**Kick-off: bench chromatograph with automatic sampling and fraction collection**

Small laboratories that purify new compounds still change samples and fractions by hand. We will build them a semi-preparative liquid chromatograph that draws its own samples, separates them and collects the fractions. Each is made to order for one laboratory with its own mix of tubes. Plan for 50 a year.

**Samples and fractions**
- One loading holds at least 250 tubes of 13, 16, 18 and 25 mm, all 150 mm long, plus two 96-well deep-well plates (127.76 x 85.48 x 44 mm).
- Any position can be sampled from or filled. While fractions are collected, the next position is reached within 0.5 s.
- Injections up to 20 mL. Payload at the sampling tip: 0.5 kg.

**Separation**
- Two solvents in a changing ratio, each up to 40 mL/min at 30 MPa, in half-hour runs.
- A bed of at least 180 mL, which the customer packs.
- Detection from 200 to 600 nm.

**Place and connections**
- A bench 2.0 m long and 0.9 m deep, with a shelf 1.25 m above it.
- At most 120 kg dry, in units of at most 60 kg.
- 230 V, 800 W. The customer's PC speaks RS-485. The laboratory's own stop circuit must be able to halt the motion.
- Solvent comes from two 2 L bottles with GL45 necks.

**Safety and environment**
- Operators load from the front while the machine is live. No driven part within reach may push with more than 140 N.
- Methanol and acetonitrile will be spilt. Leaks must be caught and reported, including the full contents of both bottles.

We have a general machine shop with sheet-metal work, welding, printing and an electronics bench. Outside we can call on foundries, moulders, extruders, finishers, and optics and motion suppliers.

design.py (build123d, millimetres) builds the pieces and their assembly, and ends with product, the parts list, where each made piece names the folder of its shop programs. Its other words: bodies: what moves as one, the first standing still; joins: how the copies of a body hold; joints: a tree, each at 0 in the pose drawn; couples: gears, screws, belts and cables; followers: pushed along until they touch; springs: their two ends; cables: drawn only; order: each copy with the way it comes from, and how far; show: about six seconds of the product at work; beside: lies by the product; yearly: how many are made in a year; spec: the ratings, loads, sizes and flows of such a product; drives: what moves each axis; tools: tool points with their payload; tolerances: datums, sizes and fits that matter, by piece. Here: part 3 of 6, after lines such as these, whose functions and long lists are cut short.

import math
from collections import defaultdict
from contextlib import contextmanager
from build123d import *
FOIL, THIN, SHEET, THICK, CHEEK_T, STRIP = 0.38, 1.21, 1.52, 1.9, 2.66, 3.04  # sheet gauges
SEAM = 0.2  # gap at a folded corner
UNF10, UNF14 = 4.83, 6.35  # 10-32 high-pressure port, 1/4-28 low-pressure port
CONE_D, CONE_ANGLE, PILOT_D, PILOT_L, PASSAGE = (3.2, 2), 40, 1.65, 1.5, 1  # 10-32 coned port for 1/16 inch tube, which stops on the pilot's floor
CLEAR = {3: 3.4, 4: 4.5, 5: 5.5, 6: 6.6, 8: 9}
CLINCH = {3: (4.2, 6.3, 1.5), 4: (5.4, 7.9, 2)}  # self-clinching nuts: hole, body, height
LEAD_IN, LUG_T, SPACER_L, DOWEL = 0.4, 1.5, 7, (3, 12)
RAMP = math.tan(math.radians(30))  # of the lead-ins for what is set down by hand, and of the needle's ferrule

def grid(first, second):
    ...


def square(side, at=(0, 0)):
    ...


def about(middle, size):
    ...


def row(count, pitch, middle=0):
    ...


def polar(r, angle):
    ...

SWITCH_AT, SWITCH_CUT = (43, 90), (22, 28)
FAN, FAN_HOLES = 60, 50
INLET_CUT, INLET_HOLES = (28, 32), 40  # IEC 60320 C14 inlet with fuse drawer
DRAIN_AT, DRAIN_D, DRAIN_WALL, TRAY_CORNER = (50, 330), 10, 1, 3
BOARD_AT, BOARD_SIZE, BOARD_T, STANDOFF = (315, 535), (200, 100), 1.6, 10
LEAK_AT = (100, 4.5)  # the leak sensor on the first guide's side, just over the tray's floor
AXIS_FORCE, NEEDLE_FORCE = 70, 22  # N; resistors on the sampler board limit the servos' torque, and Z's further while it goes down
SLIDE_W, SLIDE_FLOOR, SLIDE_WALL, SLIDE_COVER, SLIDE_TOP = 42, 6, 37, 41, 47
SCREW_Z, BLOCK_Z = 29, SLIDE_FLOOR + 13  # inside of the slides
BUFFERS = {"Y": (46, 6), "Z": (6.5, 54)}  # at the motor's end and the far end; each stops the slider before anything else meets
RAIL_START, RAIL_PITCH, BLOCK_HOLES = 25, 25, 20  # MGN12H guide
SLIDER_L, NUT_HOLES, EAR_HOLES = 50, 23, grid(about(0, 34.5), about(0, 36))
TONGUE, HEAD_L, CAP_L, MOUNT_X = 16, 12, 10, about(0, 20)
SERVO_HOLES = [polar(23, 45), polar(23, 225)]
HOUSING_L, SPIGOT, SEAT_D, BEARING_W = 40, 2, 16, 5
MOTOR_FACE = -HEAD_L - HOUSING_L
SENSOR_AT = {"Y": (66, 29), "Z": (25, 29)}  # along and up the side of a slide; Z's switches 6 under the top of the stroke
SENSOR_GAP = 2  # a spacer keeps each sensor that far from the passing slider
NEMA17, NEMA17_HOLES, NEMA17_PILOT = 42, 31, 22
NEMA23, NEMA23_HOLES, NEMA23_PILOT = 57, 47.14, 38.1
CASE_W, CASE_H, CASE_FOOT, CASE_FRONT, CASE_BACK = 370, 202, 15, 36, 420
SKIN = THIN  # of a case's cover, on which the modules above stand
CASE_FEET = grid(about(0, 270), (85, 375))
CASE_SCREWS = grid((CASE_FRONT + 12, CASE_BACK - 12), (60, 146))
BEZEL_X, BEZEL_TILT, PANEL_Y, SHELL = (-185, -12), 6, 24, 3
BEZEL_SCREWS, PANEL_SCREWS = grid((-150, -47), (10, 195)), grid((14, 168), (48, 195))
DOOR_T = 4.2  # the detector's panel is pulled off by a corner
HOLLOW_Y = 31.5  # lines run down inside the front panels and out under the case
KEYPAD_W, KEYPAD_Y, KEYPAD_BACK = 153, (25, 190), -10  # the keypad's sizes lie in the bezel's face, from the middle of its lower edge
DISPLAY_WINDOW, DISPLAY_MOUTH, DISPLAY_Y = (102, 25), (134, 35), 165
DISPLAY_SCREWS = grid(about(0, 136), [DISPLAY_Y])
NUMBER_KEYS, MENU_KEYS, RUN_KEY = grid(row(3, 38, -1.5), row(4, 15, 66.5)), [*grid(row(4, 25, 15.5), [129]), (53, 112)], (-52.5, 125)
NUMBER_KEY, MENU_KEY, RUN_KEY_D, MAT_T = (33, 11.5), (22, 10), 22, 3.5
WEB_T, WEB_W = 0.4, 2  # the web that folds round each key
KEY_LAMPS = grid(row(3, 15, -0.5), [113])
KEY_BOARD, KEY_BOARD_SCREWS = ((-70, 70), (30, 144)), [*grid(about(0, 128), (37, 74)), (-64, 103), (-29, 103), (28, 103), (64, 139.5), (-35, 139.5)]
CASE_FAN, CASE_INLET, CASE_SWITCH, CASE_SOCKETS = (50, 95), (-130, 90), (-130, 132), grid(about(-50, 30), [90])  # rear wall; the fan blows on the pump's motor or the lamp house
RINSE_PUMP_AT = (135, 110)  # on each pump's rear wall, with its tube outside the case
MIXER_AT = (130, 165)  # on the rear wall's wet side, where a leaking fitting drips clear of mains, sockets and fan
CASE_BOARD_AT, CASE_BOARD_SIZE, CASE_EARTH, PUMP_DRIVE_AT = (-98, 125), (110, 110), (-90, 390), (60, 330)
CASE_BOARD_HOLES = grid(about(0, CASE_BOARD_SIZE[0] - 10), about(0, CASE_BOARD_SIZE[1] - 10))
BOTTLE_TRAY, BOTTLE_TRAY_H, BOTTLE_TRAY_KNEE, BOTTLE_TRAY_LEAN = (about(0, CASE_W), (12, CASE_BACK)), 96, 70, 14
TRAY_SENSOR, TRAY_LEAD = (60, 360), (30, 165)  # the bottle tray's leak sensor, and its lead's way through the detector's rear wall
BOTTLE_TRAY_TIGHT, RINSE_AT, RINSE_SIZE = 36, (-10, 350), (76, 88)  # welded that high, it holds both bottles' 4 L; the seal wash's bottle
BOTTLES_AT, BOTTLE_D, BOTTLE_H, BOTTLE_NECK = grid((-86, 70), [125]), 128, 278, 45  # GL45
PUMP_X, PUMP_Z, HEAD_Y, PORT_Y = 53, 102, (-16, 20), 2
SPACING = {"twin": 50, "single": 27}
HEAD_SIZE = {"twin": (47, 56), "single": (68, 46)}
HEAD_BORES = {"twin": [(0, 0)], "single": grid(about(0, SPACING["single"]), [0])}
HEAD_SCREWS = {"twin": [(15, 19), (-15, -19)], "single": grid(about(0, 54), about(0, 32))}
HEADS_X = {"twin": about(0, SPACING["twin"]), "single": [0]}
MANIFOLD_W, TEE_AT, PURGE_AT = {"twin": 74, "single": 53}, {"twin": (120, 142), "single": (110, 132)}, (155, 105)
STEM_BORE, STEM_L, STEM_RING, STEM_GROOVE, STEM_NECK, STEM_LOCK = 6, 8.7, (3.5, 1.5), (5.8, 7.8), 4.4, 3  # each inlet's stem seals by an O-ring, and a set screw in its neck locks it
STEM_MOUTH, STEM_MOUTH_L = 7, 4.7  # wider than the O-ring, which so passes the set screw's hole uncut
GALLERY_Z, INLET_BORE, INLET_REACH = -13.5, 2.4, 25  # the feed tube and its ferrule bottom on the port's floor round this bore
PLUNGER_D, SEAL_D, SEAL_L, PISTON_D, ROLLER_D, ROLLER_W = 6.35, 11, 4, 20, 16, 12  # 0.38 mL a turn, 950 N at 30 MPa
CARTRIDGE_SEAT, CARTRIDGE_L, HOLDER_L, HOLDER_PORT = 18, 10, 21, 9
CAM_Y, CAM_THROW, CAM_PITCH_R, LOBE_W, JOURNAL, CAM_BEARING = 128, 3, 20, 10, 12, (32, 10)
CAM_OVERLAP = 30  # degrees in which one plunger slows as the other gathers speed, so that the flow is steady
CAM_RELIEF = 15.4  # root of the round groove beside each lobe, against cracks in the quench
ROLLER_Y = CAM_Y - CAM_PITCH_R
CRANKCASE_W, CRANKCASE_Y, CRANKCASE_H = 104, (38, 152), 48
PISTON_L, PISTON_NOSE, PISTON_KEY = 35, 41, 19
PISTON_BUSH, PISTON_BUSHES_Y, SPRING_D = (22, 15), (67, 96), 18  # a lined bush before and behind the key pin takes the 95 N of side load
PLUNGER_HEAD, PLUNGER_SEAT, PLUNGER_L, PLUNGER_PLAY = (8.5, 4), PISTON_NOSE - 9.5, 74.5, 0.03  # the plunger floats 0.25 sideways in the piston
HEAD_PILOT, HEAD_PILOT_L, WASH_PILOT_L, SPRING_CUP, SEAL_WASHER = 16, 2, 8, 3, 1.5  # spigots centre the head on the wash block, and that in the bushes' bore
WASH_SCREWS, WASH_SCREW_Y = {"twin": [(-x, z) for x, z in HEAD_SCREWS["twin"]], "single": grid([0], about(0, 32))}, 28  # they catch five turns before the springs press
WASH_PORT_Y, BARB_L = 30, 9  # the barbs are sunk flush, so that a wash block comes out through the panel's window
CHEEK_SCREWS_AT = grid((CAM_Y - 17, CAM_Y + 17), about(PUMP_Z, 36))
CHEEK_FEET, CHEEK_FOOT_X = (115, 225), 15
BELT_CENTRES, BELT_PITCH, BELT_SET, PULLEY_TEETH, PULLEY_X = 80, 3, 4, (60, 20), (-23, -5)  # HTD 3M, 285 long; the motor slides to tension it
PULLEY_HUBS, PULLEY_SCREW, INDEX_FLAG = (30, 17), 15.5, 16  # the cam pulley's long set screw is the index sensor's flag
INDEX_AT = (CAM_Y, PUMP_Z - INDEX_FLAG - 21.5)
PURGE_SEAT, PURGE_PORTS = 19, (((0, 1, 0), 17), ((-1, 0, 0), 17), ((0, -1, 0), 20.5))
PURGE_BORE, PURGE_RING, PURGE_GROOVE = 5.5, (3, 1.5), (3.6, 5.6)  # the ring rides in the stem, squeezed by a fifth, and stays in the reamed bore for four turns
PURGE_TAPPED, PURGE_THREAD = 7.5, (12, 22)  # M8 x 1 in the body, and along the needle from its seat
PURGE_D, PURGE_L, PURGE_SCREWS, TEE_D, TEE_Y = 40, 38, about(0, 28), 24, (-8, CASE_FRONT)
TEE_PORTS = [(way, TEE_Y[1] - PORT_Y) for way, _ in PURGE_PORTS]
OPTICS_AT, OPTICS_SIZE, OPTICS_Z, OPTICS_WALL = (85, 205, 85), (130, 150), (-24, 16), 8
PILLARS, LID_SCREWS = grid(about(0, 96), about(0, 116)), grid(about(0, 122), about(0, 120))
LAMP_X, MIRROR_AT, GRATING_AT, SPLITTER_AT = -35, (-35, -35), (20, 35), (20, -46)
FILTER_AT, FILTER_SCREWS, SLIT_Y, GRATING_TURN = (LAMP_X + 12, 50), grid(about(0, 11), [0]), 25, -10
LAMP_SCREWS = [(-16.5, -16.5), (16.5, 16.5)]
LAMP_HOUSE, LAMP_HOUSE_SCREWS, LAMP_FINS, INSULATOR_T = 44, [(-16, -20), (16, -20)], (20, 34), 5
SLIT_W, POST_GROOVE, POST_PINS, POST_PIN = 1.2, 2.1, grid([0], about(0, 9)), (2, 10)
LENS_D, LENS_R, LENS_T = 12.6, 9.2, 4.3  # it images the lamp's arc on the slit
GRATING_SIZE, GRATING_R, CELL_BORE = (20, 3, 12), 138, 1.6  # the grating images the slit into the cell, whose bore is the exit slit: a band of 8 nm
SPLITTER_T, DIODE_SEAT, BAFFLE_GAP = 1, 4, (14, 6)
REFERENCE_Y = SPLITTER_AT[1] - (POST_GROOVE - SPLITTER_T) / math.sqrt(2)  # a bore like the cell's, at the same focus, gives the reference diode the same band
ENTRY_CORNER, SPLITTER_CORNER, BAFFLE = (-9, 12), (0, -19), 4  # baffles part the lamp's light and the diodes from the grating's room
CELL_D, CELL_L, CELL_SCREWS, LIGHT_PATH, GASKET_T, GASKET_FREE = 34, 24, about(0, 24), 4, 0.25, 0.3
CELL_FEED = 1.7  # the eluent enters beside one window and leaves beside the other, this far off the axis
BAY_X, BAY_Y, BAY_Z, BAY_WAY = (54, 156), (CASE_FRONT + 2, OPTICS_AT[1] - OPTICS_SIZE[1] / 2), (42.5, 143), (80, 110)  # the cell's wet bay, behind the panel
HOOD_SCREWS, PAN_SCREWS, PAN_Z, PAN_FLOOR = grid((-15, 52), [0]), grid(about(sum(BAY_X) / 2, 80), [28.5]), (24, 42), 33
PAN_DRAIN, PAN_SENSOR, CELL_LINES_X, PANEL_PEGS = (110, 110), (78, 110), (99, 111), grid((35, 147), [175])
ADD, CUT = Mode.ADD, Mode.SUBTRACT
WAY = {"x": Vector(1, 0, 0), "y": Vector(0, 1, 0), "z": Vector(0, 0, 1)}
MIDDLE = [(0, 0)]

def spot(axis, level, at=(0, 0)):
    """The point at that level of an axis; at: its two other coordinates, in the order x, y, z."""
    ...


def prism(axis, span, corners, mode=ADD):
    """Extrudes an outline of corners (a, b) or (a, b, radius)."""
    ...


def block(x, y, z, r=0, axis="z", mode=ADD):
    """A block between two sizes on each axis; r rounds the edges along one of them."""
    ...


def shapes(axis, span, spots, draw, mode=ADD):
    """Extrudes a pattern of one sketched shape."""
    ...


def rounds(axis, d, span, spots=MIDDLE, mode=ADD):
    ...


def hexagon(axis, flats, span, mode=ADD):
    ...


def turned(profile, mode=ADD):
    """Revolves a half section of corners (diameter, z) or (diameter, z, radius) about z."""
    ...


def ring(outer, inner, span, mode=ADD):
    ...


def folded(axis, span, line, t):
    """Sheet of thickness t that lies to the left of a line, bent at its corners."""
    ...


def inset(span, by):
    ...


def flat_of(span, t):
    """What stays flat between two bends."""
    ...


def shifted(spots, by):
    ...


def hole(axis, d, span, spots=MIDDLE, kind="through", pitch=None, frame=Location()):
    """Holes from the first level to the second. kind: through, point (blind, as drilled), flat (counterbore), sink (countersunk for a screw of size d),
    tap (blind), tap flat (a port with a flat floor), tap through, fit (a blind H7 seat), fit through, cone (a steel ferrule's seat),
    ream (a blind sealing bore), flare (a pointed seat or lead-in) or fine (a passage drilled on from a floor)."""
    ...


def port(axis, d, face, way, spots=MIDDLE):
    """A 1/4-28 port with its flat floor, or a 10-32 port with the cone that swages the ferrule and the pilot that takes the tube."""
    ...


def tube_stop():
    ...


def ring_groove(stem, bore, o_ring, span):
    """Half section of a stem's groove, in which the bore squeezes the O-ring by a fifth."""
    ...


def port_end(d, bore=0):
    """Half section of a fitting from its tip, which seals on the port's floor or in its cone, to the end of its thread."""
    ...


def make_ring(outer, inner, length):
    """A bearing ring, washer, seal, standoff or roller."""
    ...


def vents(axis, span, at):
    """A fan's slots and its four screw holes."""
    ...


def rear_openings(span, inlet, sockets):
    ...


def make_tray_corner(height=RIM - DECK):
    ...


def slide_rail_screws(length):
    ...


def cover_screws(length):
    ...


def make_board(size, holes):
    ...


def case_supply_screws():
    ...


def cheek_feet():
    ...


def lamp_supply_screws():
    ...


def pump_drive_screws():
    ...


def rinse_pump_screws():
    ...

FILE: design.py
def make_chassis(detector=False):
    t, x, y, top = SHEET, about(0, CASE_W - 2 * SKIN), (CASE_FRONT, CASE_BACK), CASE_H - SKIN
    front, rear, floor, tab = (y[0], y[0] + t), (y[1], y[1] - t), (0, t), 22
    with BuildPart() as chassis:
        folded("x", flat_of(x, t), [(y[0], top), (y[0], 0), (y[1], 0), (y[1], top)], t)
        folded("y", inset(y, tab + 4), [(x[0], 16), (x[0], 0), (x[1], 0), (x[1], 16)], t)
        folded("z", (24, top - 12), [(x[0], y[0] + tab), (x[0], y[0]), (x[1], y[0]), (x[1], y[0] + tab)], t)
        folded("z", (24, top - 12), [(x[1], y[1] - tab), (x[1], y[1]), (x[0], y[1]), (x[0], y[1] - tab)], t)
        for span in ((x[0], x[0] + t), (x[1], x[1] - t)):
            hole("x", CLINCH[4][0], span, CASE_SCREWS)
        block(about(sum(BEZEL_X) / 2, 146), front, (24, 186), 5, "y", CUT)
        hole("y", CLEAR[3], front, BEZEL_SCREWS)
        vents("y", rear, CASE_FAN)
        rear_openings(rear, CASE_INLET, CASE_SOCKETS)
        block(about(CASE_SWITCH[0], SWITCH_CUT[0]), rear, about(CASE_SWITCH[1], SWITCH_CUT[1]), mode=CUT)
        hole("z", CLINCH[4][0], floor, CASE_FEET)
        hole("z", CLEAR[4], floor, [*case_supply_screws(), *pump_drive_screws(), CASE_EARTH])
        hole("z", 4.2, floor, shifted(CASE_BOARD_HOLES, CASE_BOARD_AT))
        shapes("z", floor, grid([0], row(4, 12, 80)) if detector else grid([65], row(4, 12, 80)), lambda: SlotOverall(70, 5), CUT)
        if detector:
            block(inset(BAY_X, 3), front, inset(BAY_Z, 3), 5, "y", CUT)
            hole("y", CLEAR[3], front, PAN_SCREWS)
            hole("y", CLEAR[4], front, PANEL_PEGS)
            hole("z", 12, floor, [PAN_DRAIN])
            hole("y", 12, rear, [TRAY_LEAD])
            hole("z", CLEAR[4], floor, lamp_supply_screws() + shifted(PILLARS, OPTICS_AT))
        else:
            block(about(PUMP_X, 100), front, about(PUMP_Z, 59), 1, "y", CUT)
            hole("y", CLEAR[3], front, PANEL_SCREWS)
            hole("y", CLEAR[4], front, [*TEE_AT.values(), *shifted(grid(PURGE_SCREWS, [0]), PURGE_AT)])
            hole("y", 18, front, [PURGE_AT])
            hole("y", CLEAR[4], rear, grid(about(MIXER_AT[0], 40), [MIXER_AT[1]]))
            hole("y", 30, rear, [RINSE_PUMP_AT])
            hole("y", CLINCH[3][0], rear, rinse_pump_screws())
            hole("z", CLEAR[4], floor, cheek_feet())
    return chassis.part


def make_detector_chassis():
    return make_chassis(detector=True)


def make_case_cover():
    x = about(0, CASE_W)
    with BuildPart() as cover:
        folded("y", (CASE_FRONT, CASE_BACK), [(x[1], 0), (x[1], CASE_H), (x[0], CASE_H), (x[0], 0)], SKIN)
        for span in ((x[0], x[0] + SKIN), (x[1], x[1] - SKIN)):
            hole("x", CLEAR[4], span, CASE_SCREWS)
        hole("z", CLEAR[4], (CASE_H, CASE_H - SKIN), [CASE_EARTH])
    return cover.part


FACE = Pos(sum(BEZEL_X) / 2, 0, 0) * Rot(90 - BEZEL_TILT, 0, 0)  # the bezel's face in its case


def keypad_outline(more):
    x, y = about(0, KEYPAD_W + 2 * more), inset(KEYPAD_Y, -more)
    return [(x[0], y[0], 20 + more), (x[1], y[0], 20 + more), (x[1], y[1], 8 + more), (x[0], y[1], 8 + more)]


def make_bezel():
    slope, to_face = math.tan(math.radians(BEZEL_TILT)), FACE.inverse()

    def side(wall, back):
        corners = [(wall + wall * slope, wall), (back, wall), (back, CASE_H - wall), (wall + (CASE_H - wall) * slope, CASE_H - wall)]
        return [tuple((to_face * Pos(0, y, z)).position)[1:] for y, z in corners]

    width = BEZEL_X[1] - BEZEL_X[0]
    with BuildPart() as bezel:
        prism("x", about(0, width), side(0, CASE_FRONT))
        chamfer(bezel.faces().sort_by(Axis.Z)[-1].edges(), 2)
        prism("x", about(0, width - 2 * SHELL), side(SHELL, CASE_FRONT + 1), CUT)
        for x, z in BEZEL_SCREWS:  # bosses
            with Locations(to_face * Pos(x, CASE_FRONT, z) * Rot(90, 0, 0)):
                Cylinder(4.5, CASE_FRONT - z * slope - 2, align=(Align.CENTER, Align.CENTER, Align.MIN))
        hole("y", 4, (CASE_FRONT, CASE_FRONT - 6), BEZEL_SCREWS, "flat", frame=to_face)
        prism("z", (-SHELL - 0.5, 0), keypad_outline(0.3), CUT)
    return bezel.part


def key_outlines(more):
    """Each key's place and size."""
    return [(at, [s / 2 + more for s in size]) for spots, size in ((NUMBER_KEYS, NUMBER_KEY), (MENU_KEYS, MENU_KEY)) for at in spots]


def make_key_panel():
    with BuildPart() as panel:
        prism("z", (KEYPAD_BACK, 1), keypad_outline(0))
        chamfer(panel.faces().sort_by(Axis.Z)[-1].edges(), 0.8)
        prism("z", (KEYPAD_BACK, -SHELL), [(x, min(y, KEYPAD_Y[1]), r) for x, y, r in keypad_outline(4)])  # flange cemented behind the bezel
        with BuildSketch(Plane.XY.offset(1)):
            with Locations((0, DISPLAY_Y)):
                Rectangle(*DISPLAY_MOUTH)
        with BuildSketch(Plane.XY.offset(-5)):
            with Locations((0, DISPLAY_Y)):
                Rectangle(*DISPLAY_WINDOW)
        loft(mode=CUT)
        block(about(0, DISPLAY_WINDOW[0]), about(DISPLAY_Y, DISPLAY_WINDOW[1]), (KEYPAD_BACK, -5), mode=CUT)
        for at, radii in key_outlines(0.4):
            shapes("z", (KEYPAD_BACK, 1), [at], lambda: Ellipse(*radii), CUT)
        hole("z", RUN_KEY_D + 0.8, (KEYPAD_BACK, 1), [RUN_KEY])
        hole("z", 3, (KEYPAD_BACK, 1), KEY_LAMPS)
        hole("z", 2.3, (KEYPAD_BACK, -0.5), KEY_BOARD_SCREWS, "flat")
        hole("z", 2.3, (KEYPAD_BACK, -1.2), DISPLAY_SCREWS, "flat")
    return panel.part


def make_key_mat():
    """Silicone web with its keys; each key stands over a switch of the key board."""
    (x, y), under = KEY_BOARD, (-MAT_T, -WEB_T)
    with BuildPart() as mat:
        block(x, y, (-MAT_T, 0), 4)
        for at, radii in key_outlines(0):
            shapes("z", (0, 3 - KEYPAD_BACK), [at], lambda: Ellipse(*radii))
        for at, radii in key_outlines(WEB_W):
            shapes("z", under, [at], lambda: Ellipse(*radii), CUT)
        for first, last in zip(NUMBER_KEYS[::4], NUMBER_KEYS[3::4]):  # neighbours share their web
            block(about(first[0], 20), (first[1], last[1]), under, mode=CUT)
        block((MENU_KEYS[0][0], MENU_KEYS[3][0]), about(MENU_KEYS[0][1], 8), under, mode=CUT)
        rounds("z", 3, (-WEB_T, 1.7 - MAT_T), NUMBER_KEYS + MENU_KEYS)
        rounds("z", RUN_KEY_D + 2 * WEB_W + 2.6, (-MAT_T, 0), [RUN_KEY], CUT)
        rounds("z", 5, (-MAT_T, 0), KEY_LAMPS, CUT)
        rounds("z", 6.2, (-MAT_T, 0), KEY_BOARD_SCREWS, CUT)  # round the spacers that the board is clamped on
    return mat.part


def make_run_key():
    d, web = RUN_KEY_D, RUN_KEY_D + 2 * WEB_W
    with BuildPart() as key:
        turned([(0, 1.7 - MAT_T), (3, 1.7 - MAT_T), (3, -WEB_T), (web, -WEB_T), (web, -MAT_T), (web + 2.4, -MAT_T), (web + 2.4, 0), (d, 0), (d, 3.5 - KEYPAD_BACK, 2), (0, 3.5 - KEYPAD_BACK)])
    return key.part


def make_key_board():
    return make_board(KEY_BOARD, KEY_BOARD_SCREWS)


def make_module_board():
    return make_board([about(0, s) for s in CASE_BOARD_SIZE], CASE_BOARD_HOLES)


def make_display():
    with BuildPart() as display:
        block(about(0, 144), about(0, 34), (-2, 0), 2)
        block(about(0, 112), about(0, 30), (-10, -2))
        hole("z", 3.2, (0, -2), shifted(DISPLAY_SCREWS, (0, -DISPLAY_Y)))
    return display.part


def make_front_panel(pump=None):
    x, y = (BEZEL_X[1] + 0.5, CASE_W / 2), (PANEL_Y, CASE_FRONT)
    with BuildPart() as panel:
        block(x, y, (0, CASE_H), 2, "y")
        chamfer(panel.faces().sort_by(Axis.Y)[0].edges(), 1.5)
        block(inset(x, SHELL), (PANEL_Y + (SHELL if pump else DOOR_T), CASE_FRONT), inset((0, CASE_H), SHELL), mode=CUT)
        rounds("y", 9, (PANEL_Y + 1, CASE_FRONT), PANEL_SCREWS)
        for line in about(PUMP_X, SPACING[pump]) if pump else CELL_LINES_X:
            block(about(line, 5), (HOLLOW_Y - 2.5, CASE_FRONT), (0, SHELL), mode=CUT)
        if pump:
            hole("y", 4, (CASE_FRONT, CASE_FRONT - 6), PANEL_SCREWS, "flat")
            block(about(PUMP_X, HEAD_SIZE[pump][0] + 2 * HEADS_X[pump][-1] + 9), y, about(PUMP_Z, HEAD_SIZE[pump][1] + 9), 4, "y", CUT)
            hole("y", TEE_D + 1, y, [TEE_AT[pump]])
            hole("y", PURGE_D + 1, y, [PURGE_AT])
        else:  # the wet bay's door hangs on two pegs and four magnets
            hole("y", 6.1, (CASE_FRONT, CASE_FRONT - 3), PANEL_SCREWS, "flat")
            rounds("y", 9, (PANEL_Y + 1, CASE_FRONT), PANEL_PEGS)
            rounds("y", 4, (CASE_FRONT, CASE_FRONT + 4), PANEL_PEGS)
            chamfer(panel.edges().group_by(Axis.Y)[-1], 0.8)
    return panel.part


def make_detector_panel():
    return make_front_panel()


def make_twin_panel():
    return make_front_panel("twin")


def make_single_panel():
    return make_front_panel("single")


def make_bottle_tray():
    """Its floor has no hole, and a bar is welded into each corner."""
    t, (x, y), h, low = THIN, BOTTLE_TRAY, BOTTLE_TRAY_H, BOTTLE_TRAY_TIGHT
    lip = y[0] + BOTTLE_TRAY_LEAN
    with BuildPart() as tray:
        folded("x", inset(x, TRAY_CORNER), [(y[0], low), (y[0], 0), (y[1], 0), (y[1], low)], t)
        folded("x", x, [(lip, h), (y[0], BOTTLE_TRAY_KNEE), (y[0], low)], t)
        folded("y", inset(y, TRAY_CORNER), [(x[0], low), (x[0], 0), (x[1], 0), (x[1], low)], t)
        for span in ((x[0], x[0] + t), (x[1] - t, x[1])):
            prism("x", span, [(y[0] + t + SEAM, low), (y[1] - t - SEAM, low), (y[1] - t - SEAM, h), (lip + 2.2, h), (y[0] + t + SEAM, BOTTLE_TRAY_KNEE - 1.2)])
        block(x, (y[1] - t, y[1]), (low, h))
    return tray.part


def make_bottle_tray_corner():
    return make_tray_corner(BOTTLE_TRAY_TIGHT)


def make_sensor_block():
    """Welded on the bottle tray's floor, it holds the leak sensor at its left."""
    with BuildPart() as holder:
        block((0, 10), about(0, 12), (0, 9))
        hole("x", 3, (0, 6), [(0, LEAK_AT[1])], "tap")
    return holder.part


def make_rinse_bottle():
    d, h = RINSE_SIZE
    with BuildPart() as bottle:
        turned([(0, 0), (d, 0, 6), (d, h - 16, 8), (44, h - 16), (44, h, 2), (9, h), (9, h - 17), (d - 2, h - 17, 7), (d - 2, 1, 5), (0, 1)])
    return bottle.part


def make_bottle():
    d, h = BOTTLE_D, BOTTLE_H
    with BuildPart() as bottle:
        turned([(0, 0), (d, 0, 12), (d, h - 100, 60), (52, h - 46, 10), (52, h - 38), (60, h - 37), (60, h - 33), (BOTTLE_NECK, h - 32), (BOTTLE_NECK, h),
                (35, h), (35, h - 44, 13), (d - 5, h - 101, 57), (d - 5, 3, 9), (0, 3)])
    return bottle.part


# ================================================================== pumps (x and z from the middle between the plungers)
def head_screws(pump, pattern=HEAD_SCREWS):
    return [s for x in HEADS_X[pump] for s in shifted(pattern[pump], (x, 0))]

def make_pump_head(pump):
    (w, h), (front, back), bores = HEAD_SIZE[pump], HEAD_Y, HEAD_BORES[pump]
    ports = [(x, PORT_Y) for x, _ in bores]
    with BuildPart() as head:
        prism("x", about(0, w), [(back, -h / 2), (back, h / 2), (front + 8, h / 2), (front, h / 2 - 14), (front, 14 - h / 2), (front + 8, -h / 2)])
        hole("y", HEAD_PILOT, (back, back - HEAD_PILOT_L), bores, "fit")
        hole("y", SEAL_D, (back - HEAD_PILOT_L, back - HEAD_PILOT_L - SEAL_L), bores, "fit")
        hole("y", 6.8, (back, -3), bores, "flat")
        for side in (1, -1):
            hole("z", 8, (side * h / 2, side * (h / 2 - HOLDER_PORT)), ports, "tap flat", 1)
            hole("z", 6.1, (side * h / 2, side * (h / 2 - CARTRIDGE_SEAT)), ports, "flat")
            hole("z", 2.5, (side * (h / 2 - CARTRIDGE_SEAT), side * 3), ports, "point")
        hole("y", 9.5, (front, front + 9), HEAD_SCREWS[pump], "flat")
        hole("y", CLEAR[5], (front, back), HEAD_SCREWS[pump])
    return head.part


def make_twin_head():
    return make_pump_head("twin")


def make_single_head():
    return make_pump_head("single")


def make_wash_block(pump):
    """Two screws of its own hold it against the piston springs when the head is off."""
    (w, h), y, bores = HEAD_SIZE[pump], (HEAD_Y[1], CRANKCASE_Y[0]), HEAD_BORES[pump]
    nose, shoulder, tail, ports = y[0] - HEAD_PILOT_L + 0.1, y[0] - HEAD_PILOT_L + SEAL_L, y[1] + WASH_PILOT_L, [(x, WASH_PORT_Y) for x, _ in bores]
    cup, seat = tail - SPRING_CUP, h / 2 - BARB_L
    with BuildPart() as wash:
        block(about(0, w), y, about(0, h))
        rounds("y", HEAD_PILOT - 0.04, (nose, y[0]), bores)
        rounds("y", PISTON_BUSH[0] - 0.04, (y[1], tail), bores)
        hole("y", SEAL_D, (nose, shoulder), bores, "fit")
        hole("y", SPRING_D + 0.5, (tail, cup), bores, "flat")
        hole("y", SEAL_D, (cup, cup - SEAL_L), bores, "fit")
        hole("y", 8, (tail, shoulder + 4), bores, "flat")
        hole("y", 6.8, (nose, shoulder + 4), bores)
        for side in (1, -1):
            hole("z", 12, (side * h / 2, side * seat), ports, "flat")
            hole("z", 5, (side * seat, side * (seat - 5.5)), ports, "tap")
            hole("z", 3, (side * seat, side * 2), ports)
        hole("y", CLEAR[5], y, HEAD_SCREWS[pump])
        hole("y", 8, (y[0], WASH_SCREW_Y), WASH_SCREWS[pump], "flat")
        hole("y", CLEAR[4], y, WASH_SCREWS[pump])
    return wash.part


def make_twin_wash_block():
    return make_wash_block("twin")


def make_single_wash_block():
    return make_wash_block("single")


def make_check_holder():
    """Holds a check cartridge in an M8 x 1 port; z = 0 seals on the cartridge's PEEK end."""
    with BuildPart() as holder:
        turned([(0, 0), (6.8, 0), (8, 0.6), (8, 8.5), (6.6, 8.5), (6.6, 10.1), (13.8, 10.1), (13.8, HOLDER_L - 1), (12, HOLDER_L), (0, HOLDER_L)])
        with BuildSketch(Plane.XY.offset(HOLDER_L - 9)) as flats:
            Circle(10)
            RegularPolygon(6, 6, major_radius=False, mode=CUT)
        extrude(flats.sketch, 10, mode=CUT)
        hole("z", 1.5, (0, 9.5), kind="point")
        port("z", UNF10, HOLDER_L, -1)
        hole("z", PASSAGE, (HOLDER_L - tube_stop(), 9), kind="fine")
    return holder.part


def make_inlet_union():
    shoulder, collar, stem = 11, STEM_MOUTH - 0.1, STEM_BORE - 0.1
    (near, far), tip = about(shoulder + STEM_LOCK, 3.1), shoulder + STEM_L
    with BuildPart() as union:
        turned([*port_end(UNF10, 1.6), (9, 1), (9, 4), (17, 5), (17, 8), (9, 9), (9, shoulder), (collar, shoulder), (collar, near), (STEM_NECK, near), (STEM_NECK, far), (stem, far),
                *ring_groove(stem, STEM_BORE, STEM_RING, [shoulder + z for z in STEM_GROOVE]), (stem, tip - 0.3), (stem - 0.6, tip), (1.6, tip)])
    return union.part


def make_manifold(pump):
    w, stems, gallery = MANIFOLD_W[pump], grid(about(0, SPACING[pump]), [0]), [(0, GALLERY_Z)]
    with BuildPart() as manifold:
        block(about(0, w), about(0, 18), (-19, 0))
        hole("z", STEM_BORE, (0, -STEM_L - 0.5), stems, "fit")
        hole("z", STEM_MOUTH, (0, -STEM_MOUTH_L), stems, "flat")
        hole("z", STEM_MOUTH, (-STEM_MOUTH_L, -STEM_MOUTH_L - STEM_MOUTH / 2 / RAMP), stems, "flare")
        hole("z", INLET_BORE, (0, GALLERY_Z - 0.5), stems, "point")
        port("x", UNF14, w / 2, -1, gallery)
        hole("x", INLET_BORE, (w / 2, w / 2 - INLET_REACH), gallery, "point")
        hole("x", 5, (-w / 2, w / 2 - INLET_REACH), gallery, "point")
        hole("x", 6, (-w / 2, 8 - w / 2), gallery, "tap")
        for side in (1, -1):
            hole("x", 3, (side * w / 2, side * (SPACING[pump] + STEM_NECK) / 2), [(0, -STEM_LOCK)], "tap through")
    return manifold.part


def make_twin_manifold():
    return make_manifold("twin")


def make_single_manifold():
    return make_manifold("single")


def radial_ports(d, ports, to=0):
    """10-32 ports (way, z) in a round body, each drilled on to that distance from its axis."""
    face = d / 2 - 0.7
    for way, z in ports:
        axis, side = "x" if way[0] else "y", way[0] + way[1]
        hole(axis, 7, (side * d / 2, side * face), [(0, z)], "flat")
        port(axis, UNF10, side * face, -side, [(0, z)])
        hole(axis, PASSAGE, (side * (face - tube_stop()), side * to), [(0, z)], "fine")


def make_outlet_tee():
    length = TEE_Y[1] - TEE_Y[0]
    with BuildPart() as tee:
        turned([(0, 0), (TEE_D, 0), (TEE_D, length - 2), (TEE_D - 4, length), (0, length)])
        hole("z", 4, (0, 9), kind="tap")
        radial_ports(TEE_D, TEE_PORTS, -0.1)
    return tee.part


def make_purge_body():
    """The line runs from the left port to the top one, past the pressure sensor; the needle opens it to the drain below."""
    mouth, lead_in = PURGE_L - PURGE_TAPPED - 2, PURGE_BORE + 2 * LEAD_IN
    with BuildPart() as body:
        turned([(0, 0), (PURGE_D, 0), (PURGE_D, PURGE_L - 3), (PURGE_D - 6, PURGE_L), (0, PURGE_L)])
        hole("z", 10, (0, 7.5), kind="tap flat", pitch=1)
        hole("z", 8, (PURGE_L, PURGE_L - PURGE_TAPPED), kind="tap flat", pitch=1)
        hole("z", PURGE_BORE, (mouth, PURGE_SEAT), kind="ream")
        hole("z", lead_in, (mouth, mouth - lead_in / 2 / RAMP), kind="flare")
        for span in ((PURGE_SEAT, 14), (0, 14.5)):
            hole("z", 2.5, span, kind="point")
        hole("z", 4, (0, 8), grid(PURGE_SCREWS, [0]), "tap")
        radial_ports(PURGE_D, PURGE_PORTS, 0.8)
    return body.part


def make_purge_needle():
    """Its cone shuts the 2.5 mm seat at z = 0; an O-ring in a groove seals its stem, and its end is knurled for the knob."""
    stem, (start, end) = PURGE_BORE - 0.1, PURGE_THREAD
    with BuildPart() as needle:
        turned([(0, -0.7), (1.1, -0.7), (4, 0.75), (4, 1.8), (stem, 2.5), *ring_groove(stem, PURGE_BORE, PURGE_RING, PURGE_GROOVE), (stem, start), (6.8, start), (8, start + 0.6), (8, end),
                (6.1, end), (6.1, end + 10.5), (5, end + 11), (0, end + 11)])
    return needle.part


def make_purge_knob():
    with BuildPart() as knob:
        turned([(0, 16), (23, 16), (26, 14.5), (26, 0.5), (25, 0), (0, 0)])
        hole("z", 6, (0, 12), kind="flat")
    return knob.part


def make_pressure_sensor():
    with BuildPart() as sensor:
        turned([(0, 9.5), (8.7, 9.5), (8.7, 7), (10, 7), (10, -1), (16, -1), (16, -38), (8, -38), (8, -44), (0, -44)])
    return sensor.part


def make_mixer():
    with BuildPart() as mixer:
        block(about(0, 56), about(0, 20), (0, 22), 4, "x")
        rounds("x", 9, about(0, 72), [(0, 12)])
        hole("x", 1.6, about(0, 72), [(0, 12)])
        hole("z", 1.6, (22, 12))
        hole("z", 4, (0, 8), grid(about(0, 40), [0]), "flat")
    return mixer.part


def make_cam_housing(pump):
    """Sealed bearings and the pistons close the cams' room; a nipple over each lobe fills it a third with lithium EP2 grease."""
    x, bores = about(0, CRANKCASE_W), grid(about(0, SPACING[pump]), [0])
    with BuildPart() as housing:
        block(x, CRANKCASE_Y, about(0, CRANKCASE_H))
        hole("x", CAM_BEARING[0], x, [(CAM_Y, 0)], "fit through")
        hole("y", PISTON_BUSH[0], (CRANKCASE_Y[0], PISTON_BUSHES_Y[1] + PISTON_BUSH[1]), bores, "fit")
        hole("y", PISTON_D + 0.5, (CRANKCASE_Y[0], CAM_Y - 9), bores, "flat")
        hole("z", 6, (CRANKCASE_H / 2, CAM_BEARING[0] / 2 - 1), [(b, CAM_Y) for b, _ in bores], "tap through")
        hole("z", ROLLER_W, (CRANKCASE_H / 2, -CRANKCASE_H / 2), [(b, ROLLER_Y - PISTON_KEY) for b, _ in bores], "fit through")
        hole("y", 5, (CRANKCASE_Y[0], CRANKCASE_Y[0] + 12), head_screws(pump), "tap")
        hole("y", 4, (CRANKCASE_Y[0], CRANKCASE_Y[0] + 16.5), head_screws(pump, WASH_SCREWS), "tap")
        for face, into in ((x[0], 9), (x[1], -9)):
            hole("x", 4, (face, face + into), shifted(CHEEK_SCREWS_AT, (0, -PUMP_Z)), "tap")
    return housing.part


def make_twin_cam_housing():
    return make_cam_housing("twin")


def make_single_cam_housing():
    return make_cam_housing("single")


def cam_reliefs(pump):
    return [z for lobe in about(0, SPACING[pump]) for z in about(lobe, LOBE_W + 1.02)]


def cam_lift(angle):
    """A plunger's travel and its speed a degree, so far into its cycle: it delivers at a steady speed between two ramps, then goes back."""
    stroke, ramp, back = 2 * CAM_THROW, CAM_OVERLAP, 180 - CAM_OVERLAP
    speed, left = stroke / 180, 180 + ramp - angle
    if angle < ramp:
        return speed * angle ** 2 / (2 * ramp), speed * angle / ramp
    if left > ramp:
        return speed * (angle - ramp / 2), speed
    if left > 0:
        return stroke - speed * left ** 2 / (2 * ramp), speed * left / ramp
    return CAM_THROW * (1 + math.cos(math.pi * left / back)), CAM_THROW * math.pi / back * math.sin(math.pi * left / back)


def lobe_outline(side, off=0, every=5):
    """Points of a lobe, or at a distance from it. The rollers lie toward -x, both at mid stroke."""
    points = []
    for angle in range(0, 360, every):
        lift, speed = cam_lift(angle)
        r, toward = CAM_PITCH_R - CAM_THROW + lift, 270 + CAM_OVERLAP / 2 - angle
        normal = toward + math.degrees(math.atan2(math.degrees(speed), r))
        points.append((Vector(polar(r, toward)) + Vector(polar(off - ROLLER_D / 2, normal))) * side)
    return points


def make_camshaft(pump):
    half, end = CRANKCASE_W / 2, PULLEY_X[0] - PUMP_X
    shoulder = half - CAM_BEARING[1]
    with BuildPart() as shaft:
        turned([(0, end), (7, end), (8, end + 0.5), (8, -half), (JOURNAL - 1, -half), (JOURNAL, 0.5 - half), (JOURNAL, -shoulder), (16, -shoulder),
                (16, shoulder), (JOURNAL, shoulder), (JOURNAL, half - 0.5), (JOURNAL - 1, half), (0, half)])
        for z, side in zip(about(0, SPACING[pump]), (1, -1)):
            with BuildSketch(Plane.XY.offset(z - LOBE_W / 2)):
                with BuildLine():
                    Spline(lobe_outline(side)[::-1], periodic=True)
                make_face()
            extrude(amount=LOBE_W, dir=(0, 0, 1))  # hardened, then ground
        with Locations(*[(0, 0, z) for z in cam_reliefs(pump)]):
            Torus(CAM_RELIEF / 2 + 0.5, 0.5, mode=CUT)
        block(about(0, 8), (3.5, 4), (end, end + 18), mode=CUT)  # flat for the pulley's set screw
    return shaft.part


def make_twin_camshaft():
    return make_camshaft("twin")


def make_single_camshaft():
    return make_camshaft("single")


def make_piston():
    """Its roller's axis is x; the slot also takes the pin that keeps it from turning."""
    d, slot = PISTON_D - 0.05, ROLLER_W / 2 + 0.1
    with BuildPart() as piston:
        turned([(0, -5), (d - 1, -5), (d, -4.5), (d, PISTON_L), (13, PISTON_L), (13, PISTON_NOSE - 0.5), (12, PISTON_NOSE), (0, PISTON_NOSE)])
        prism("y", about(0, d + 2), [(-slot, -6), (slot, -6), (slot, 29, 6), (-slot, 29, 6)], CUT)
        hole("z", 10, (PISTON_NOSE, PLUNGER_SEAT + 2), kind="tap flat", pitch=1)
        hole("x", 5, about(0, d), kind="fit through")
    return piston.part


def make_cam_roller():
    """Its tread is larger across than its two side washers."""
    with BuildPart() as roller:
        ring(12.5, 5, (0, ROLLER_W))
        ring(ROLLER_D, 5, inset((0, ROLLER_W), 0.5))
    return roller.part


def make_grease_nipple():
    with BuildPart() as nipple:
        turned([(0, -5), (6, -5), (6, 0), (4.5, 0), (4.5, 6), (6.5, 7), (6.5, 8), (3.5, 10), (0, 10)])
        hexagon("z", 7, (0, 3))
        hole("z", 2, (-5, 8), kind="flat")
    return nipple.part


def make_plunger():
    d, length = PLUNGER_HEAD
    with BuildPart() as plunger:
        turned([(0, 0), (d, 0), (d, length), (PLUNGER_D, length), (PLUNGER_D, PLUNGER_L, 0.5), (0, PLUNGER_L)])
    return plunger.part


def plunger_nut_tip():
    return PLUNGER_SEAT + PLUNGER_HEAD[1] + PLUNGER_PLAY - PISTON_NOSE


def make_plunger_nut():
    """Seats on the piston's nose at z = 0, and draws the plunger back without gripping it."""
    tip, bore = plunger_nut_tip(), 6.9
    with BuildPart() as nut:
        turned([(bore, tip), (8.8, tip), (10, tip + 0.6), (10, -1.6), (8.6, -1.6), (8.6, 0), (12.5, 0), (12.5, 5), (bore, 5)])
        with BuildSketch(Plane.XY.offset(1.5)) as flats:
            Circle(10)
            RegularPolygon(5.5, 6, major_radius=False, mode=CUT)
        extrude(flats.sketch, 5, mode=CUT)
    return nut.part


def spring_seat():
    return CRANKCASE_Y[0] + WASH_PILOT_L - SPRING_CUP + SEAL_WASHER


def spring_length():
    return ROLLER_Y - PISTON_L - spring_seat()


def make_piston_spring():
    return make_ring(SPRING_D, SPRING_D - 4, spring_length())


def make_drive_cheek():
    t, motor, top = CHEEK_T, (CAM_Y + BELT_CENTRES, PUMP_Z), PUMP_Z + 34
    with BuildPart() as cheek:
        folded("y", (CHEEK_FEET[0] - 20, motor[0] + 34), [(0, top), (0, SHEET), (24, SHEET)], t)
        hole("x", 27, (0, t), [(CAM_Y, PUMP_Z)])
        for d, spots in ((NEMA23_PILOT + 0.8, [motor]), (CLEAR[4], square(NEMA23_HOLES, motor))):
            shapes("x", (0, t), spots, lambda: SlotOverall(d + BELT_SET, d), CUT)
        hole("x", CLEAR[4], (0, t), CHEEK_SCREWS_AT)
        hole("x", CLINCH[3][0], (0, t), [INDEX_AT])
        hole("z", CLINCH[4][0], (SHEET, SHEET + t), grid([CHEEK_FOOT_X], CHEEK_FEET))
    return cheek.part


def pulley_d(teeth):
    return teeth * BELT_PITCH / math.pi - 0.76


def make_pulley(teeth, hub, flange):
    """The two pulleys have their flanges on opposite sides of the belt."""
    d, width = pulley_d(teeth), PULLEY_X[1] - PULLEY_X[0]
    with BuildPart() as pulley:
        rounds("z", d, (1, 11))
        rounds("z", 1.7, (1, 11), [polar(d / 2 - 0.3, 360 * k / teeth) for k in range(teeth)], CUT)
        rounds("z", d + 4.5, (flange, flange + 1))
        rounds("z", hub, (11, width))
        hole("z", 8, (0, width))
        for axis in "xy":
            hole(axis, 4, (hub / 2, 3), [(0, PULLEY_SCREW)])
    return pulley.part


def make_belt():
    big, small = (pulley_d(n) / 2 for n in PULLEY_TEETH)
    with BuildPart() as belt:
        for more, mode in ((1.3, ADD), (0.02, CUT)):
            lean = math.degrees(math.acos((big - small) / BELT_CENTRES))
            a, b = Vector(polar(big + more, lean)), Vector(polar(small + more, lean)) + Vector(BELT_CENTRES, 0)
            with BuildSketch(Plane.XY.offset(1.5)):
                with BuildLine():
                    Line(a, b)
                    ThreePointArc(b, (BELT_CENTRES + small + more, 0), (b.X, -b.Y))
                    Line((b.X, -b.Y), (a.X, -a.Y))
                    ThreePointArc((a.X, -a.Y), (-big - more, 0), a)
                make_face()
            extrude(amount=9, dir=(0, 0, 1), mode=mode)
    return belt.part


# ================================================================== detector
def optic_posts():
    """Place and turn of the slit, mirror and splitter."""
    ray = math.degrees(math.atan2(GRATING_AT[1] - MIRROR_AT[1], GRATING_AT[0] - MIRROR_AT[0]))
    return [((LAMP_X, SLIT_Y), 0), (MIRROR_AT, (ray - 90) / 2), (SPLITTER_AT, -45)]


def post_pins():
    """Two dowels set each post's angle."""
    return [tuple((Pos(*at) * Rot(0, 0, turn) * Pos(*pin)).position)[:2] for at, turn in optic_posts() for pin in POST_PINS]


def make_optical_box():
    x, y = (about(0, s) for s in OPTICS_SIZE)
    (low, top), wall = OPTICS_Z, OPTICS_WALL
    with BuildPart() as box:
        block(x, y, OPTICS_Z)
        (left, right), (front, back), (ex, ey), (sx, sy) = inset(x, wall), inset(y, wall), ENTRY_CORNER, SPLITTER_CORNER
        floor, rooms, r = (low, low + wall), (low + wall, top), 7
        block((left, ex - BAFFLE), (ey + BAFFLE, back), rooms, r, mode=CUT)
        block((sx + BAFFLE, right), (front, sy - BAFFLE), rooms, r, mode=CUT)
        prism("z", rooms, [(left, front, r), (sx, front, r), (sx, sy, r), (right, sy, r), (right, back, r), (ex, back, r), (ex, ey, r), (left, ey, r)], CUT)
        hole("y", 6, (ey + BAFFLE, ey), [(LAMP_X, 0)])
        block(about(SPLITTER_AT[0], BAFFLE_GAP[0]), (sy - BAFFLE, sy), (-BAFFLE_GAP[1], top), mode=CUT)
        hole("z", POST_PIN[0], floor, post_pins(), "fit through")
        hole("y", 3, (y[0], y[0] + 5.3), HOOD_SCREWS, "tap")
        hole("z", NEMA17_PILOT, floor, [GRATING_AT])
        hole("z", CLEAR[3], floor, square(NEMA17_HOLES, GRATING_AT) + shifted(FILTER_SCREWS, FILTER_AT))
        hole("z", CLEAR[4], floor, [at for at, _ in optic_posts()] + PILLARS + [FILTER_AT])
        hole("z", 3, (top, top - 7), LID_SCREWS, "tap")
        hole("y", LENS_D + 0.1, (y[1], y[1] - 4), [(LAMP_X, 0)], "flat")
        hole("y", 10, (y[1], y[1] - wall), [(LAMP_X, 0)])
        hole("y", 4, (y[1], y[1] - 9), shifted(LAMP_HOUSE_SCREWS, (LAMP_X, 0)), "tap")
        hole("y", 6, (y[0], y[0] + wall), [(SPLITTER_AT[0], 0)])
        hole("y", 4, (y[0], y[0] + wall + 3), shifted(grid(CELL_SCREWS, [0]), (SPLITTER_AT[0], 0)), "tap through")
        hole("x", 9.2, (x[1], x[1] - DIODE_SEAT), [(REFERENCE_Y, 0)], "flat")
        hole("x", CELL_BORE, (x[1], x[1] - wall), [(REFERENCE_Y, 0)])
    return box.part


def make_optics_lid():
    z = (OPTICS_Z[1], OPTICS_Z[1] + SHEET)
    with BuildPart() as lid:
        block(*[about(0, s - 0.4) for s in OPTICS_SIZE], z, 2)
        hole("z", CLEAR[3], z, LID_SCREWS)
    return lid.part


def pillar_length():
    return OPTICS_AT[2] + OPTICS_Z[0] - SHEET


def make_pillar():
    length = pillar_length()
    with BuildPart() as pillar:
        turned([(0, 0), (11, 0), (12, 0.5), (12, length - 0.5), (11, length), (0, length)])
        hole("z", 4, (0, 10), kind="tap")
        hole("z", 4, (length, length - 10), kind="tap")
    return pillar.part


def make_optic_post():
    low = OPTICS_Z[0] + OPTICS_WALL
    with BuildPart() as post:
        rounds("z", 14, (low, -3))
        block(about(0, 16), about(0, POST_GROOVE), (-6, -3), mode=CUT)
        hole("z", 4, (low, low + 5.5), kind="tap")
        hole("z", POST_PIN[0], (low, low + 5.5), POST_PINS, "fit")
    return post.part


def make_grating_holder():
    with BuildPart() as holder:
        rounds("z", 18, (-14, 10))
        block(about(0, 20), (-10, 3), (-6, 10), mode=CUT)
        hole("z", 5, (-14, -7), kind="fit")
        hole("y", 3, (9, 2), [(0, -10.5)], "tap through")
    return holder.part


def make_optic(y):
    """A flat mirror or splitter, between two places across its post's groove."""
    with BuildPart() as optic:
        block(about(0, 16), y, (0, 16))
    return optic.part


def make_grating():
    """The middle of its hollow face is the origin, on the motor's axis and at the beam's height."""
    w, t, h = GRATING_SIZE
    with BuildPart() as grating:
        block(about(0, w), (-1, t), about(0, h))
        with Locations((0, -GRATING_R, 0)):
            Sphere(GRATING_R, mode=CUT)
    return grating.part


def make_lens():
    with BuildPart() as lens:
        rounds("z", LENS_D, (0, LENS_R))
        with Locations((0, 0, LENS_T - LENS_R)):
            Sphere(LENS_R, mode=Mode.INTERSECT)
    return lens.part


def make_slit():
    y = (POST_GROOVE / 2 - FOIL, POST_GROOVE / 2)  # against one wall of its post's groove
    with BuildPart() as slit:
        block(about(0, 16), y, (0, 16))
        block(about(0, SLIT_W), y, (3.5, 8.5), mode=CUT)
    return slit.part


def make_filter_solenoid():
    with BuildPart() as solenoid:
        rounds("z", 18, (0, 10))
        hole("z", 3.1, (10, 2), kind="flat")
        hole("z", 3, (0, 6), FILTER_SCREWS, "flat")
    return solenoid.part


def make_filter_flag():
    """Swings into the beam above 370 nm, to hold back the second order."""
    with BuildPart() as flag:
        rounds("z", 3, (2.1, 23))
        block(about(0, 2), (-20, 0), (11, 23))
    return flag.part


def make_lamp_house():
    a = LAMP_HOUSE
    with BuildPart() as house:
        block(about(0, 2 * LAMP_FINS[1]), (0, a), (-28, 30))
        shapes("y", (0, a), grid(about(0, sum(LAMP_FINS)), row(8, 6.6, 1)), lambda: Rectangle(LAMP_FINS[1] - LAMP_FINS[0], 4.6), CUT)  # fins along the fan's draught
        hole("z", 30.5, (30, -15), [(0, a / 2)], "flat")
        hole("y", 8, (0, a / 2 - 12))
        hole("y", CLEAR[4], (a, 0), LAMP_HOUSE_SCREWS)
        hole("z", 3, (30, 22), shifted(LAMP_SCREWS, (0, a / 2)), "tap")
    return house.part


def make_lamp_insulator():
    """Keeps the lamp's heat out of the optical box."""
    y = (INSULATOR_T, 0)
    with BuildPart() as insulator:
        block(about(0, LAMP_HOUSE), y, (-26, OPTICS_Z[1]), 2, "y")
        hole("y", 10, y)
        hole("y", CLEAR[4], y, LAMP_HOUSE_SCREWS)
    return insulator.part


def make_deuterium_lamp():
    with BuildPart() as lamp:
        turned([(0, -43), (28, -43, 8), (28, -2), (30, -2), (30, 0), (0, 0)])
        block(about(0, 42), about(0, 42), (0, 3), 3)
        rounds("z", 20, (3, 14))
        hole("z", CLEAR[3], (3, 0), LAMP_SCREWS)
    return lamp.part


def make_flow_cell():
    """8 microlitres between two gasketed windows; z = 0 bears on the optical box."""
    middle = CELL_L / 2
    with BuildPart() as cell:
        turned([(0, 0), (CELL_D - 1, 0), (CELL_D, 0.5), (CELL_D, CELL_L - 0.5), (CELL_D - 1, CELL_L), (0, CELL_L)])
        for face, way in ((0, 1), (CELL_L, -1)):
            hole("z", 12, (face, face + way * 7), kind="tap flat", pitch=1)
            hole("z", 8, (face, middle - way * (LIGHT_PATH / 2 - GASKET_T)), kind="flat")
        seats = about(middle, LIGHT_PATH - 2 * GASKET_T)
        hole("z", CELL_BORE, seats)
        for seat, way in zip(seats, (1, -1)):  # a Z path sweeps the whole bore
            hole("z", 2, (seat, seat + 0.4 * way), [(0, way * (CELL_FEED - 0.5))], "flat")
            hole("z", 0.8, (seat + 0.4 * way, middle), [(0, way * CELL_FEED)], "fine")
        hole("z", CLEAR[4], (CELL_L, 0), grid(CELL_SCREWS, [0]))
        radial_ports(CELL_D, [((0, side, 0), middle) for side in (1, -1)], CELL_FEED - 0.1)
    return cell.part


def make_window_screw():
    """Presses a window on its seat at z = 0;"""
    with BuildPart() as screw:
        turned([(4, 0), (7.8, 0), (7.8, 2), (10.8, 2), (12, 2.6), (12, 7.5), (9.2, 7.5), (9.2, 4), (4, 4)])
        block(about(0, 14), about(0, 1.7), (6.3, 7.5), mode=CUT)
    return screw.part


def hood_screws():
    return shifted(HOOD_SCREWS, OPTICS_AT[::2])


def make_cell_hood():
    """Parts the cell and its fittings from the mains and the lamp; what runs down it falls into the pan."""
    t, x, y, z = SHEET, BAY_X, BAY_Y, BAY_Z
    with BuildPart() as hood:
        folded("z", (z[0], flat_of(z, t)[1]), [(x[1], y[0]), (x[1], y[1]), (x[0], y[1]), (x[0], y[0])], t)
        folded("x", flat_of(x, t), [(y[1], z[0]), (y[1], z[1]), (y[0], z[1])], t)
        hole("y", CELL_D + 0.6, (y[1], y[1] - t), [(OPTICS_AT[0] + SPLITTER_AT[0], OPTICS_AT[2])])
        hole("y", CLEAR[3], (y[1], y[1] - t), hood_screws())
        hole("x", 12, (x[0], x[0] + t), [BAY_WAY])
    return hood.part


def make_drip_pan():
    front = CASE_FRONT + SHEET
    with BuildPart() as pan:
        block(inset(BAY_X, -6), (front, BAY_Y[1] + 6), PAN_Z, 3)
        block(inset(BAY_X, -2), (front + 3, BAY_Y[1] + 2), (PAN_FLOOR, PAN_Z[1]), 5, mode=CUT)
        hole("z", 5, (PAN_Z[0], PAN_FLOOR), [PAN_DRAIN], "tap through")
        hole("z", 3, (PAN_FLOOR, PAN_FLOOR - 6), [PAN_SENSOR], "tap")
        hole("y", 3, (front, front + 10), PAN_SCREWS, "tap")
    return pan.part


# ================================================================== where each copy goes, in the order of assembly
PLACES, BODIES, JOINS, ORDER, CABLES = defaultdict(list), defaultdict(list, frame=[]), [], [], []
JOINTS, COUPLES, FOLLOWERS, SPRINGS, DRIVES, BESIDE, ORDER_OF_GROUPS = [], [], [], [], [], [], []
BENCH = {"frame": Location(), "body": "frame", "steps": ORDER}
UP, DOWN, LEFT, RIGHT, FRONT, BACK = (0, 0, 1), (0, 0, -1), (-1, 0, 0), (1, 0, 0), (0, -1, 0), (0, 1, 0)
HERE = Location()


@contextmanager
def within(frame=HERE, body=None, steps=None):
    """What follows is placed in that frame, on that body."""
    before = dict(BENCH)
    BENCH.update(frame=before["frame"] * frame, body=body or before["body"], steps=before["steps"] if steps is None else steps)
    yield
    BENCH.update(before)


def where(point):
    return [round(v, 3) for v in (BENCH["frame"] * Pos(*point)).position]


def which_way(way):
    return [round(v, 6) for v in (BENCH["frame"] * Pos(*way)).position - BENCH["frame"].position]


def facing(point, way, x=None):
    return Plane(tuple(point), x or (BACK if way[0] else RIGHT), way).location


def step(copies, come, travel):
    """travel may be a path (several moves from the place outward), or the word for how it is made in place."""
    if isinstance(travel, str):
        way = {"in_place": travel}
    else:
        way = {"path": [which_way(move) for move in travel]} if isinstance(travel, list) else {"from": which_way(come), "travel": travel}
    BENCH["steps"].append({"put": copies, **way} if BENCH["steps"] else {"put": copies})
    return copies


@contextmanager
def group(name, come=UP, travel=60, frame=HERE, body=None):
    """A sub-assembly that is built aside."""
    steps = []
    with within(frame, body, steps):
        yield
    ORDER_OF_GROUPS.append({"group": name, "steps": steps})
    step(["@" + name], come, travel)
    if BENCH["steps"] is ORDER:
        ORDER[-1:-1] = ORDER_OF_GROUPS
        ORDER_OF_GROUPS.clear()


def place(piece, at=HERE, body=None):
    PLACES[piece].append(BENCH["frame"] * at)
    name = f"{piece}-{len(PLACES[piece])}"
    BODIES[body or BENCH["body"]].append(name)
    return name


def put(piece, at=HERE, come=UP, travel=60, body=None):
    return step([place(piece, at, body)], come, travel)[0]


def put_all(piece, places, come=UP, travel=60, body=None):
    return step([place(piece, at, body) for at in places], come, travel)


def put_unit(parts, at, come, travel):
    """The parts (piece, body) of one bought unit."""
    return step([place(piece, at, body) for piece, body in parts], come, travel)


def join(kind, base, *others):
    JOINS.extend([other, base, kind] for other in others)


def screws(size, axis, level, spots, out, body=None, path=None):
    """Screws whose heads bear at that level and look along the axis (out = 1) or against it."""
    way = tuple(WAY[axis] * out)
    head, thread = size.split()
    return put_all(f"{head} screw {thread}", [facing(spot(axis, level, s), way) for s in spots], way, path or float(thread.split("x")[1]) + 3, body)


def nuts(d, sheet, axis, level, spots, out):
    """Self-clinching nuts that stand on the sheet's face at that level; stainless sheet takes hardened ones."""
    way, kind = tuple(WAY[axis] * out), "Hardened clinch nut" if sheet.startswith(("Base", "Plate shelf")) else "Clinch nut"
    join("press", sheet, *put_all(f"{kind} M{d}", [facing(spot(axis, level, s), way) for s in spots], way, 6))


def dowels(piece, axis, level, spots, out, size=DOWEL, proud=5.5):
    """Dowels pressed into a piece's face at that level."""
    way = tuple(WAY[axis] * out)
    join("press", piece, *put_all(f"Dowel {size[0]}x{size[1]}", [facing(spot(axis, level + out * (proud - size[1]), s), way) for s in spots], way, size[1] + 3))


def earth_point(point, way, t):
    """A screw through bare sheet, with a ring terminal under its nut; point lies on the sheet's inner face."""
    with within(facing(point, way)):
        screws("Button M4x8", "z", -t, MIDDLE, -1)
        put("Earth lug", HERE, UP, 10)
        put("Earth nut", Pos(0, 0, LUG_T), UP, 8)


def inserts(piece, spots):
    """Brass inserts in a printed fascia's bosses."""
    join("press", piece, *put_all("Insert", [facing(spot("y", CASE_FRONT, s), BACK) for s in spots], BACK, 8))  # melted in


def joint(name, kind, on, at, axis, **more):
    JOINTS.append({"name": name, "type": kind, "on": on, "moves": name, "at": where(at), "axis": which_way(axis), **more})


def drive(name, by, rated, peak, speed, **more):
    DRIVES.append({"joint": name, "by": by, "rated": rated, "peak": peak, "speed": speed, **more})


def bearing(size, at, come, turning):
    return put_unit([(f"Bearing {size} outer", None), (f"Bearing {size} inner", turning)], at, come, 45)


def servo_end(size, coupling, servo, screw, turning):
    """Fixed bearings, lock nut, coupling and servo at the end of a ball screw that runs along +z."""
    for k in (1, 2):
        bearing(size, Pos(0, 0, -k * BEARING_W), DOWN, turning)
    put(f"Lock nut {coupling}", Pos(0, 0, -2 * BEARING_W), DOWN, 30, turning)
    put("Coupling housing", HERE, DOWN, 30)
    sleeve = put(f"Coupling {coupling}", Pos(0, 0, MOTOR_FACE + 10), DOWN, 40, turning)
    motor = put_unit([(servo, None), (servo + " rotor", turning)], Pos(0, 0, MOTOR_FACE), DOWN, 30)
    screws("Cap M4x50", "z", MOTOR_FACE - 4, SERVO_HOLES, -1)
    join("clamp", sleeve, screw, motor[1])
    return motor


def screw_axis(name, on, screw, nut, motor, lead, along, span, speed, force=(AXIS_FORCE, AXIS_FORCE), **more):
    """A slide with the right-handed screw that drives it; the screw runs along z."""
    joint(name, "slide", on, (0, 0, 0), (0, 0, along), range=span)
    joint(name + " screw", "hinge", on, (0, 0, 0), UP)
    COUPLES.append({"follows": name + " screw", "drive": name, "ratio": -along * 360 / lead, "between": [screw, nut], "unit": True})
    drive(name, motor, *force, speed, **more)


def slide(name, length, slider, lead, travel, servo, speed, **more):
    """The Y or Z slide, on the bench."""
    on, turning, axis = BENCH["body"], name + " screw", lambda y: facing((0, y, SCREW_Z), BACK)
    put(f"{name} channel")
    put(f"{name} rail", Pos(0, RAIL_START, SLIDE_FLOOR))
    screws("Cap M3x8", "z", SLIDE_FLOOR + 3.5, slide_rail_screws(length), 1)
    put(f"{name} guide block", Pos(0, slider, SLIDE_FLOOR), FRONT, slider + 30, name)
    put("Slider", Pos(0, slider, 0), body=name)
    screws("Cap M3x20", "z", BLOCK_Z + 17, square(BLOCK_HOLES, (0, slider)), 1, name)
    face = slider - SLIDER_L / 2
    screw, nut = step([place(f"{name} ball screw", axis(0), turning), place(f"{name} ball nut", axis(face), name)], FRONT, length + 20)
    screws("Cap M3x10", "y", face - 4, grid(about(0, NUT_HOLES), [SCREW_Z]), -1, name)
    far_buffer = put(f"Buffer {BUFFERS[name][1]}", axis(length - BUFFERS[name][1]), BACK, 70)
    join("press", screw, bearing(625, axis(length), BACK, turning)[1])  # while the screw's other end is free for the anvil
    buffer = put(f"Buffer {BUFFERS[name][0]}", axis(TONGUE), FRONT, 100)
    join("glue", put("Bearing block", HERE, FRONT, 60), buffer)
    with within(axis(0)):
        motor = servo_end(625, "M5", servo, screw, turning)
        screw_axis(name, on, screw, nut, motor, lead, -1, [-travel, 0], speed, **more)
    join("glue", put("End cap", Pos(0, length, 0), BACK, 20), far_buffer)
    put(f"{name} cover")
    screws("Button M3x6", "z", SLIDE_COVER + SHEET, cover_screws(length), 1)
    put("Sensor spacer", facing((-SLIDE_W / 2, *SENSOR_AT[name]), LEFT), LEFT, 15)
    put("Home sensor", facing((-SLIDE_W / 2 - SENSOR_GAP, *SENSOR_AT[name]), LEFT, UP), LEFT, 15)
    screws("Button M3x12", "x", -SLIDE_W / 2 - SENSOR_GAP - 7, [SENSOR_AT[name]], -1)

def rear_parts(case, back, t, fan, inlet, sockets):
    put("Fan", facing((fan[0], back - t, fan[1]), FRONT), FRONT, 30)
    screws("Button M4x10", "y", back, square(FAN_HOLES, fan), 1)
    nuts(3, case, "y", back - t, grid(about(inlet[0], INLET_HOLES), [inlet[1]]), -1)
    put("Mains inlet", facing((inlet[0], back, inlet[1]), BACK, LEFT), BACK, 40)
    screws("Button M3x8", "y", back + 3, grid(about(inlet[0], INLET_HOLES), [inlet[1]]), 1)
    join("snap", case, *put_all("Data socket", [facing(spot("y", back, at), BACK) for at in sockets], BACK, 40))


def line_grommet(sheet, point, out):
    join("press", sheet, put("Line grommet", facing(point, out), out, 10))  # a grommet is squeezed in until its groove takes the sheet


def board(piece, floor, z, at, holes):
    join("press", floor, *put_all("Standoff", [Pos(*s, z) for s in shifted(holes, at)], UP, 15))
    put(piece, Pos(*at, z + STANDOFF), UP, 30)
    screws("Button M3x6", "z", z + STANDOFF + BOARD_T, shifted(holes, at), 1)


def fitting(kind, point, way, body=None):
    return put(kind, facing(point, way), way, 10, body)
